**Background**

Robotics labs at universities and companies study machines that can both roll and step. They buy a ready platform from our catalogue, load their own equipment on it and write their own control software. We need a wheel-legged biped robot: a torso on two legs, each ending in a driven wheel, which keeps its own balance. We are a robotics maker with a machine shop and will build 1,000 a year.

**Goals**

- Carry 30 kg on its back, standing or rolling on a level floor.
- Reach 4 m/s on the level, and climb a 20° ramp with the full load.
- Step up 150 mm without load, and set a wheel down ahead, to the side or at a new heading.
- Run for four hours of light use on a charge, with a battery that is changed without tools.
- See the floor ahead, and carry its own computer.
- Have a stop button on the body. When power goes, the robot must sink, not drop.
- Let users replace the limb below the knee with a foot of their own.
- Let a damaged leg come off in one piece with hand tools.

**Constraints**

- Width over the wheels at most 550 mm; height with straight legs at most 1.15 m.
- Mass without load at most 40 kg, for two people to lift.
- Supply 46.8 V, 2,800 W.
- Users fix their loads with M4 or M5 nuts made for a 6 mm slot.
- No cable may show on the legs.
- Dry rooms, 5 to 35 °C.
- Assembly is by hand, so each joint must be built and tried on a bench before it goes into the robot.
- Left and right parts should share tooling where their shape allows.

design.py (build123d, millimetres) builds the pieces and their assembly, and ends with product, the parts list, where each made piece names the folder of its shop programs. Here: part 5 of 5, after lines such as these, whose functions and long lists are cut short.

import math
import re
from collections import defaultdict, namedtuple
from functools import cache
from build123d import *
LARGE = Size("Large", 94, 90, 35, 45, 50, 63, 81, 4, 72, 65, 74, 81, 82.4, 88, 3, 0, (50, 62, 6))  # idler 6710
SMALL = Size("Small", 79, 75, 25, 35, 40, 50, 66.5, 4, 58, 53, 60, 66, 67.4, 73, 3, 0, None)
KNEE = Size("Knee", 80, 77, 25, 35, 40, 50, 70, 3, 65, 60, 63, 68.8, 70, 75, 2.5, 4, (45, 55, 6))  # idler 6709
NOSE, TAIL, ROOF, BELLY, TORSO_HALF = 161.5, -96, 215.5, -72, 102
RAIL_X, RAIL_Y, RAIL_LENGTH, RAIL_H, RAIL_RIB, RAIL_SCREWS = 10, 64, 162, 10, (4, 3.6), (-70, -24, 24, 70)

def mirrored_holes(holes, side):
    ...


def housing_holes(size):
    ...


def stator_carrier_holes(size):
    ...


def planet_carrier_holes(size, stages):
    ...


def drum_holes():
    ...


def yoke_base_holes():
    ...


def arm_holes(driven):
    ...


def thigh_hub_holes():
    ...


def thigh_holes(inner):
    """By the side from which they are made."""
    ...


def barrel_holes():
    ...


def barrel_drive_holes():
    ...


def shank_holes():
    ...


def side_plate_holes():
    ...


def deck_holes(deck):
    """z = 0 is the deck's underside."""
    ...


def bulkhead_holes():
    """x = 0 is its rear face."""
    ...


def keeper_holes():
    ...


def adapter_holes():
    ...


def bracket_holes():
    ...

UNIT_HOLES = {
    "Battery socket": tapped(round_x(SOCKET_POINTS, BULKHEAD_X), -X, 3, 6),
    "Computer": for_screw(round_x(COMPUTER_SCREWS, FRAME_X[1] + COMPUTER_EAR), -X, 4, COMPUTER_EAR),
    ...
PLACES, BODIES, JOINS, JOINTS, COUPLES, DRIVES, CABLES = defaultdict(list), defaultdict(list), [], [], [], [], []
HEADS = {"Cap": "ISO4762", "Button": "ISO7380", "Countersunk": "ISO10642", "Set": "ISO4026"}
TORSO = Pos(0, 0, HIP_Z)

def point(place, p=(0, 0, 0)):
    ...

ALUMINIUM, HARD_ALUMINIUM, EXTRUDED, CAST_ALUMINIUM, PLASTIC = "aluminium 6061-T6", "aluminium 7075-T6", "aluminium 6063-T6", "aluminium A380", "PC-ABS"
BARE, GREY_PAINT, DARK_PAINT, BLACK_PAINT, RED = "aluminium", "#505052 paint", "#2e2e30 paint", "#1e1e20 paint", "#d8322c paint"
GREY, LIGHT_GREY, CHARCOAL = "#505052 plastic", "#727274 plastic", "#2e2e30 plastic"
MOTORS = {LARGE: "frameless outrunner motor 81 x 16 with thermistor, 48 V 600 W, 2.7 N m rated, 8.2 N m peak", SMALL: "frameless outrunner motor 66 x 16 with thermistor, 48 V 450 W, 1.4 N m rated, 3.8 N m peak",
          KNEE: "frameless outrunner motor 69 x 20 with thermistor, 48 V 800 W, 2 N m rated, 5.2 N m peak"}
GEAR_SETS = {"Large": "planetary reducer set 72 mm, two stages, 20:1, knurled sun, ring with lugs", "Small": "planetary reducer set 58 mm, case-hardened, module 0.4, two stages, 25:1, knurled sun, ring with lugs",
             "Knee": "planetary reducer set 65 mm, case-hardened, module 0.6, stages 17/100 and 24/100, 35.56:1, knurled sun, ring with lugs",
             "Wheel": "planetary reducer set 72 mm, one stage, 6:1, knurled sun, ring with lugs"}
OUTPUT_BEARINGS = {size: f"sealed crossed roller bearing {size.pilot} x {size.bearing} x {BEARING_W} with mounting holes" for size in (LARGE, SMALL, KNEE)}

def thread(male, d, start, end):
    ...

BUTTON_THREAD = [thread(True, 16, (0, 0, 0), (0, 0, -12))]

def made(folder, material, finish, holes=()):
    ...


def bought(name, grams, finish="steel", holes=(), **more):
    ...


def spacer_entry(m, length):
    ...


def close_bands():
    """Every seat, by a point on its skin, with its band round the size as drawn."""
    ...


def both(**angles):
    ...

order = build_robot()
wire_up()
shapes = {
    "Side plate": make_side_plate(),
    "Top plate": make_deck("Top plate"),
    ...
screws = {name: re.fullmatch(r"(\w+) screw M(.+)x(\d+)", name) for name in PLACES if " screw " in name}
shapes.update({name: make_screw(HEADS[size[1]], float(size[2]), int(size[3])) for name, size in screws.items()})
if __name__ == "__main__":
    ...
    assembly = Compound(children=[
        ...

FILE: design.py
        *[place * shapes["Cap screw M2.5x5"] for place in PLACES["Cap screw M2.5x5"]],  # Cap screw M2.5x5
        *[place * shapes["Cap screw M2.5x10"] for place in PLACES["Cap screw M2.5x10"]],  # Cap screw M2.5x10
        *[place * shapes["Cap screw M3x8"] for place in PLACES["Cap screw M3x8"]],  # Cap screw M3x8
        *[place * shapes["Cap screw M3x12"] for place in PLACES["Cap screw M3x12"]],  # Cap screw M3x12
        *[place * shapes["Cap screw M3x16"] for place in PLACES["Cap screw M3x16"]],  # Cap screw M3x16
        *[place * shapes["Cap screw M4x10"] for place in PLACES["Cap screw M4x10"]],  # Cap screw M4x10
        *[place * shapes["Cap screw M4x12"] for place in PLACES["Cap screw M4x12"]],  # Cap screw M4x12
        *[place * shapes["Cap screw M4x16"] for place in PLACES["Cap screw M4x16"]],  # Cap screw M4x16
        *[place * shapes["Cap screw M4x20"] for place in PLACES["Cap screw M4x20"]],  # Cap screw M4x20
        *[place * shapes["Cap screw M4x25"] for place in PLACES["Cap screw M4x25"]],  # Cap screw M4x25
        *[place * shapes["Cap screw M4x45"] for place in PLACES["Cap screw M4x45"]],  # Cap screw M4x45
        *[place * shapes["Cap screw M5x12"] for place in PLACES["Cap screw M5x12"]],  # Cap screw M5x12
        *[place * shapes["Cap screw M5x16"] for place in PLACES["Cap screw M5x16"]],  # Cap screw M5x16
        *[place * shapes["Cap screw M5x40"] for place in PLACES["Cap screw M5x40"]],  # Cap screw M5x40
        *[place * shapes["Countersunk screw M2.5x6"] for place in PLACES["Countersunk screw M2.5x6"]],  # Countersunk screw M2.5x6
        *[place * shapes["Countersunk screw M2.5x10"] for place in PLACES["Countersunk screw M2.5x10"]],  # Countersunk screw M2.5x10
        *[place * shapes["Countersunk screw M3x8"] for place in PLACES["Countersunk screw M3x8"]],  # Countersunk screw M3x8
        *[place * shapes["Countersunk screw M3x16"] for place in PLACES["Countersunk screw M3x16"]],  # Countersunk screw M3x16
        *[place * shapes["Countersunk screw M3x25"] for place in PLACES["Countersunk screw M3x25"]],  # Countersunk screw M3x25
        *[place * shapes["Set screw M3x3"] for place in PLACES["Set screw M3x3"]],  # Set screw M3x3
    ])

    product = {
        "name": "Wheel-legged biped robot",
        "yearly": 1000,
        "pieces": {
            "Side plate": made("side_plate", ALUMINIUM, BARE, side_plate_holes()),
            "Top plate": made("top_plate", ALUMINIUM, BARE, deck_holes("Top plate")),
            "Shelf": made("shelf", ALUMINIUM, BARE, deck_holes("Shelf")),
            "Floor plate": made("floor_plate", ALUMINIUM, BARE, deck_holes("Floor plate")),
            "Bulkhead": made("bulkhead", ALUMINIUM, BARE, bulkhead_holes()),
            "Latch keeper": made("latch_keeper", ALUMINIUM, BARE, keeper_holes()),
            "Leg adapter": made("leg_adapter", ALUMINIUM, BARE, adapter_holes()),
            "Battery guide": made("battery_guide", EXTRUDED, BARE),
            "Camera bracket": made("camera_bracket", EXTRUDED, BLACK_PAINT, bracket_holes()),
            "Rail": made("rail", EXTRUDED, BLACK_PAINT),
            "Front cover": made("front_cover", PLASTIC, LIGHT_GREY),
            "Right side cover": made("right_side_cover", PLASTIC, CHARCOAL),
            "Right light strip": made("right_light_strip", "PC", "#3cc3e0 plastic"),
            "Left side cover": made("left_side_cover", PLASTIC, CHARCOAL),
            "Left light strip": made("left_light_strip", "PC", "#3cc3e0 plastic"),
            "Top cover": made("top_cover", PLASTIC, CHARCOAL),
            "Belly cover": made("belly_cover", PLASTIC, CHARCOAL),
            "Rear cover": made("rear_cover", PLASTIC, CHARCOAL),
            "Power board": made("power_board", "FR4", "green plastic"),
            "Light board": made("light_board", "FR4", "green plastic"),
            "Driver board": made("driver_board", "FR4", "green plastic"),
            "Large housing": made("large_housing", ALUMINIUM, DARK_PAINT, housing_holes(LARGE)),
            "Large stator carrier": made("large_stator_carrier", ALUMINIUM, BARE, stator_carrier_holes(LARGE)),
            "Large rotor shaft": made("large_rotor_shaft", HARD_ALUMINIUM, BARE),
            "Large drive cover": made("large_drive_cover", ALUMINIUM, BARE),
            "Small housing": made("small_housing", ALUMINIUM, DARK_PAINT, housing_holes(SMALL)),
            "Small stator carrier": made("small_stator_carrier", ALUMINIUM, BARE, stator_carrier_holes(SMALL)),
            "Small rotor shaft": made("small_rotor_shaft", HARD_ALUMINIUM, BARE),
            "Knee stator carrier": made("knee_stator_carrier", ALUMINIUM, BARE, stator_carrier_holes(KNEE)),
            "Knee rotor shaft": made("knee_rotor_shaft", HARD_ALUMINIUM, BARE),
            "Knee drive cover": made("knee_drive_cover", ALUMINIUM, BARE),
            "Thermal pad": made("thermal_pad", "silicone", "grey rubber"),
            "Cable tube": made("cable_tube", "stainless steel 304", "stainless steel"),
            "Encoder rod": made("encoder_rod", "stainless steel 304", "stainless steel"),
            "Roll drum": made("roll_drum", CAST_ALUMINIUM, DARK_PAINT, drum_holes()),
            "Drum cover": made("drum_cover", PLASTIC, CHARCOAL),
            "End ring": made("end_ring", PLASTIC, CHARCOAL),
            "Yoke base": made("yoke_base", HARD_ALUMINIUM, BARE, yoke_base_holes()),
            "Yaw lid": made("yaw_lid", "TPU", "black plastic"),
            "Driven arm": made("driven_arm", HARD_ALUMINIUM, DARK_PAINT, arm_holes(True)),
            "Idler arm": made("idler_arm", HARD_ALUMINIUM, DARK_PAINT, arm_holes(False)),
            "Right yoke shell": made("right_yoke_shell", PLASTIC, GREY),
            "Left yoke shell": made("left_yoke_shell", PLASTIC, GREY),
            "Red ring": made("red_ring", "TPU", "#d8322c plastic"),
            "Thigh hub": made("thigh_hub", HARD_ALUMINIUM, BARE, thigh_hub_holes()),
            "Right outer thigh": made("right_outer_thigh", CAST_ALUMINIUM, GREY_PAINT, mirrored_holes(sum(thigh_holes(False).values(), []), -1)),
            "Right inner thigh": made("right_inner_thigh", CAST_ALUMINIUM, GREY_PAINT, mirrored_holes(sum(thigh_holes(True).values(), []), 1)),

            "Left outer thigh": made("left_outer_thigh", CAST_ALUMINIUM, GREY_PAINT, mirrored_holes(sum(thigh_holes(False).values(), []), 1)),
            "Left inner thigh": made("left_inner_thigh", CAST_ALUMINIUM, GREY_PAINT, mirrored_holes(sum(thigh_holes(True).values(), []), -1)),
            "Scoop": made("scoop", PLASTIC, CHARCOAL),
            "Knee cap": made("knee_cap", PLASTIC, GREY),
            "Knee barrel": made("knee_barrel", HARD_ALUMINIUM, GREY_PAINT, {**barrel_holes(), "drive": barrel_drive_holes()}),
            "Knee flank": made("knee_flank", PLASTIC, GREY),
            "Shank": made("shank", CAST_ALUMINIUM, GREY_PAINT, shank_holes()),
            "Shank cover": made("shank_cover", PLASTIC, GREY),
            "Wheel cap": made("wheel_cap", PLASTIC, GREY),
            "Rim": made("rim", CAST_ALUMINIUM, "#8d8e90 paint"),
            "Hub disc": made("hub_disc", ALUMINIUM, DARK_PAINT),
            "Trim ring": made("trim_ring", "aluminium 5052-H32", RED),
            "Large stator": bought(MOTORS[LARGE], 330, "copper"),
            "Large magnet ring": bought(MOTORS[LARGE], 150, "blackened steel"),
            "Small stator": bought(MOTORS[SMALL], 200, "copper"),
            "Small magnet ring": bought(MOTORS[SMALL], 115, "blackened steel"),
            "Knee stator": bought(MOTORS[KNEE], 285, "copper"),
            "Knee magnet ring": bought(MOTORS[KNEE], 135, "blackened steel"),
            "Large sun": bought(GEAR_SETS["Large"], 5),
            "Large ring gear": bought(GEAR_SETS["Large"], 155),
            "Large planet carrier": bought(GEAR_SETS["Large"], 390, holes=planet_carrier_holes(LARGE, 2)),
            "Small sun": bought(GEAR_SETS["Small"], 5),
            "Small ring gear": bought(GEAR_SETS["Small"], 95),
            "Small planet carrier": bought(GEAR_SETS["Small"], 245, holes=planet_carrier_holes(SMALL, 2)),
            "Knee sun": bought(GEAR_SETS["Knee"], 11),
            "Knee ring gear": bought(GEAR_SETS["Knee"], 110),
            "Knee planet carrier": bought(GEAR_SETS["Knee"], 300, holes=planet_carrier_holes(KNEE, 2)),
            "Wheel sun": bought(GEAR_SETS["Wheel"], 24),
            "Wheel ring gear": bought(GEAR_SETS["Wheel"], 155),
            "Wheel planet carrier": bought(GEAR_SETS["Wheel"], 430, holes=planet_carrier_holes(LARGE, 1)),
            "Large output bearing outer ring": bought(OUTPUT_BEARINGS[LARGE], 260),
            "Large output bearing inner ring": bought(OUTPUT_BEARINGS[LARGE], 180),
            "Small output bearing outer ring": bought(OUTPUT_BEARINGS[SMALL], 195),
            "Small output bearing inner ring": bought(OUTPUT_BEARINGS[SMALL], 115),
            "Knee output bearing outer ring": bought(OUTPUT_BEARINGS[KNEE], 225),
            "Knee output bearing inner ring": bought(OUTPUT_BEARINGS[KNEE], 115),
            "Rotor bearing outer ring": {"bought": "BEARING 6802"},
            "Rotor bearing inner ring": {"bought": "BEARING 6802"},
            "Front rotor bearing outer ring": {"bought": "BEARING 6803"},
            "Front rotor bearing inner ring": {"bought": "BEARING 6803"},
            "Wave spring": bought("wave spring washer for a 26 bearing, 21.6 x 25.6 x 0.3, four waves, 35 N at 1 high", 0.3, "blackened steel", material="spring steel", flexible=True),
            "Large idler outer ring": bought("ball bearing 6710-2RS, 50 x 62 x 6", 22),
            "Large idler inner ring": bought("ball bearing 6710-2RS, 50 x 62 x 6", 14),
            "Knee idler outer ring": bought("ball bearing 6709-2RS, 45 x 55 x 6", 17),
            "Knee idler inner ring": bought("ball bearing 6709-2RS, 45 x 55 x 6", 12),
            "Rotor encoder disc": bought("two-track nonius encoder disc 15 x 29, 32 pole pairs, on a steel back", 5, "blackened steel"),
            "Output encoder disc": bought("two-track nonius encoder disc 10 x 29, 32 pole pairs, on a steel back", 6, "blackened steel"),
            "Knee encoder disc": bought("two-track nonius encoder disc 5 x 29, 32 pole pairs, on a steel back", 6, "blackened steel"),
            "Locating sleeve": bought("slotted spring dowel 6 x 8, hollow for M4", 1),
            "Dowel 5x22": bought("hardened dowel pin ISO 8734 5 m6 x 22", 3.4),
            "Spring pin 5x22": bought("slotted spring pin ISO 8752 5 x 22", 2.1, "blackened steel"),
            "Spring pin 5x16": bought("slotted spring pin ISO 8752 5 x 16", 1.5, "blackened steel"),
            "Spring pin 3x12": bought("slotted spring pin ISO 8752 3 x 12", 0.4, "blackened steel"),
            "Grommet": bought("sleeve grommet, 7 bore, for a 12 hole", 1, "black rubber", material="rubber EPDM"),
            "Bush": bought("rubber bush 3.5 x 7.5 x 8", 0.4, "black rubber", material="rubber EPDM"),
            "Blanking plug": bought("rubber blanking plug for a 5.5 hole", 0.1, "black rubber", material="rubber EPDM"),
            "Lead plug": bought("keyed inline plug and socket with crimp contacts, 2 poles 30 A lasting, 60 A peak, and 2 signal poles", 7, "yellow plastic"),
            "Tube liner": bought("PTFE sleeve 8.4 x 9, 78 long, etched outside for bonding, flared at one end", 1.5, "white plastic"),
            "Cable clamp": bought("nylon clamp for a flat cable 7.2 x 2.6, for an M3 screw", 0.6, "black plastic", material="PA6"),
            "Foam pad": bought("self-adhesive EPDM foam pad 32 x 16 x 20", 2, "black rubber", material="foam"),
            "Tyre": bought("solid scooter tyre 200 x 50, grooved bore", 720, "black rubber", material="rubber"),
            "Battery": bought("lithium battery pack 46.8 V 9 Ah 2800 W, with protection board, fuse and thermistor", 2600, "black plastic", material="PC-ABS"),
            "Battery socket": bought("blind-mate battery connector 60 A with signal pins, floating by 1 each way", 25, "black plastic", UNIT_HOLES["Battery socket"]),
            "Computer": bought("embedded computer 2.8 GHz 2 TB with heat sink and Wi-Fi, 12 V 35 W", 620, "aluminium", UNIT_HOLES["Computer"]),
            "Motion controller": bought("motion controller with two CAN FD ports and EtherCAT, 12 V 5 W", 90, "black plastic", UNIT_HOLES["Motion controller"]),
            "Inertial unit": bought("inertial measurement unit, 6 axes, 5 V 0.3 W", 12, "black plastic", UNIT_HOLES["Inertial unit"]),
            "Dock contacts": bought("charging contact block, 3 poles, 60 V 10 A", 25, "black plastic", UNIT_HOLES["Dock contacts"]),
            "Brake resistor": bought("aluminium-housed brake resistor 2 ohm 100 W, 1500 W for 1 s, with thermal switch", 65, "aluminium"),
            "Depth camera": bought("colour and depth camera 90 x 25 x 25, USB 3, 5 V 3 W", 72, "black plastic", UNIT_HOLES["Depth camera"]),
            "Supply sockets": bought("panel socket block: charge inlet and 48 V, 24 V, 12 V outlets", 40, "black plastic", UNIT_HOLES["Supply sockets"]),
            "Data sockets": bought("panel socket block: Ethernet, USB 3, two EtherCAT and RS485", 40, "black plastic", UNIT_HOLES["Data sockets"]),
            "Stop button": bought("emergency stop switch 16 mm, two NC contacts, 60 V 1 A", 18, "red plastic", threads=BUTTON_THREAD),
            "Power button": bought("latching push button switch 16 mm, 60 V 1 A", 14, "stainless steel", threads=BUTTON_THREAD),
            "Panel nut": bought("panel nut M16 x 1", 3, threads=[thread(False, 16, (0, 0, 0), (0, 0, 3))]),
            "Fan": bought("fan 40 x 10, 12 V 1.5 W", 15, "black plastic"),
            "Antenna": bought("self-adhesive Wi-Fi antenna 40 x 10", 1, "black plastic"),
            "Spacer M3x12": spacer_entry(3, 12),
            "Spacer M3x18": spacer_entry(3, 18),
            "Spacer M2.5x55": spacer_entry(2.5, 55),
            **{name: {"bought": f"{HEADS[size[1]]} M{size[2]}x{size[3]}", "finish": "blackened steel"} for name, size in screws.items()},
        },
        "bodies": {"torso": BODIES.pop("torso"), **BODIES},
        # All screws are locked, with a nylon patch in plastic covers and with thread locker elsewhere
        "joins": JOINS,
        "tolerances": close_bands(),
        # Within these ranges the controller still has to keep a leg from the torso and from the other leg
        "joints": JOINTS,
        "couples": COUPLES,
        "drives": DRIVES,
        "balances": True,
        "rolls": {"along": [1, 0, 0], "wheels": [["right wheel", "Tyre-1"], ["left wheel", "Tyre-2"]]},
        # The load lies on both rails
        "tools": [{"on": "Rail-1", "at": point(TORSO, (RAIL_X, -RAIL_Y, ROOF + RAIL_H)), "payload_kg": 30}],
        # Rails: the battery gives 46.8 V, 60 A (2800 W) through its socket to the power board; dock and rear inlet charge it at 54.2 V, 10 A, each through its own fuse and diode.
        #   Drive rail 46.8 V: behind two switches in series, which close only after a precharge. It feeds the rear outlet of 48 V, 5 A, and each leg through a fuse of 30 A; the leg's
        #     wire and plugs bear 30 A for good. The drives never take their rated power together: the controller shares the pack's 60 A out, and a knee holding 65 N m takes 1 A from it.
        #     Between 58 V and 55.8 V the braking clamp switches the brake resistor in. A clamp that stays on, or the resistor's thermal switch, drops both relays.
        #   24 V, 3.1 A from the board's first converter, for the user alone: the rear outlets of 24 V, 2 A and, through a converter of its own, of 12 V, 2 A.
        #   12 V, 4 A from the second: computer 3 A, motion controller 0.5 A, fans and light boards 0.5 A. The power button starts both.
        #   5 V: from the computer to the camera (USB), from the motion controller to the inertial unit.
        # Stop: each of the button's two contacts opens one of the two switches and drops its relay. Freeing the button starts nothing: the controller reads the rail
        #   between and behind the switches, and arms each relay with a pulse only on the operator's command; it can also drop them.
        #   There are no holding brakes. Without the rail or the bus each drive shorts its windings: the knees fold at about 60 degrees a second, until the shanks lie in the scoops.
        # Motors: each has its own driver board (60 A peak in the windings), to which its three leads and its thermistor's are soldered; the encoders' sensors are on that board.
        #   Both encoders are absolute; the output's zero is stored with the leg hanging straight in a gauge. All boards are conformally coated.
        #   Red and black: the leg's supply and return, finely stranded, 3.3 mm2 with PTFE skin; blue: its CAN pair, ended with 120 ohm on the power board and on the wheel's driver board.
        #   They go from the power board to pitch, roll, yaw, knee and wheel in turn. Each drive has two leads, staked to its board with silicone; those of neighbours meet at a lead plug.
        #   Roll and knee wind and unwind a flat coil. At pitch and yaw the lead lies in a lined tube, and twists by 260 degrees a metre at most, between two clamps.
        #   A lead is threaded through its tube before its contacts go into their plug. With the rear cover off, a leg comes away with its pitch drive and side cover.
        # Stop and power button, fans, lights, outlets, brake resistor and motion controller each have a socket on the power board.
        # The cables are sleeved and tied on both sides of each joint; sleeves, ties and the torso's plugs are not drawn
        "cables": CABLES,
        "order": order,
        "show": [{"move": {"roll": 300}, "seconds": 1.2},
                 {"move": both(pitch=15, knee=-30), "seconds": 1},
                 {"move": both(pitch=-40, knee=75), "seconds": 1.2},
                 {"move": {**both(pitch=0, knee=0), "right roll": 55, "right yaw": 90}, "seconds": 1.2},
                 {"move": {"right roll": 0, "right yaw": 0, "left roll": 55, "left yaw": 90}, "seconds": 1.2},
                 {"move": {"left roll": 0, "left yaw": 0, "roll": 0}, "seconds": 1.2}],
        "spec": {"grams": 35000, "volts": 46.8, "watts": 2800, "run_hours": 4},
    }
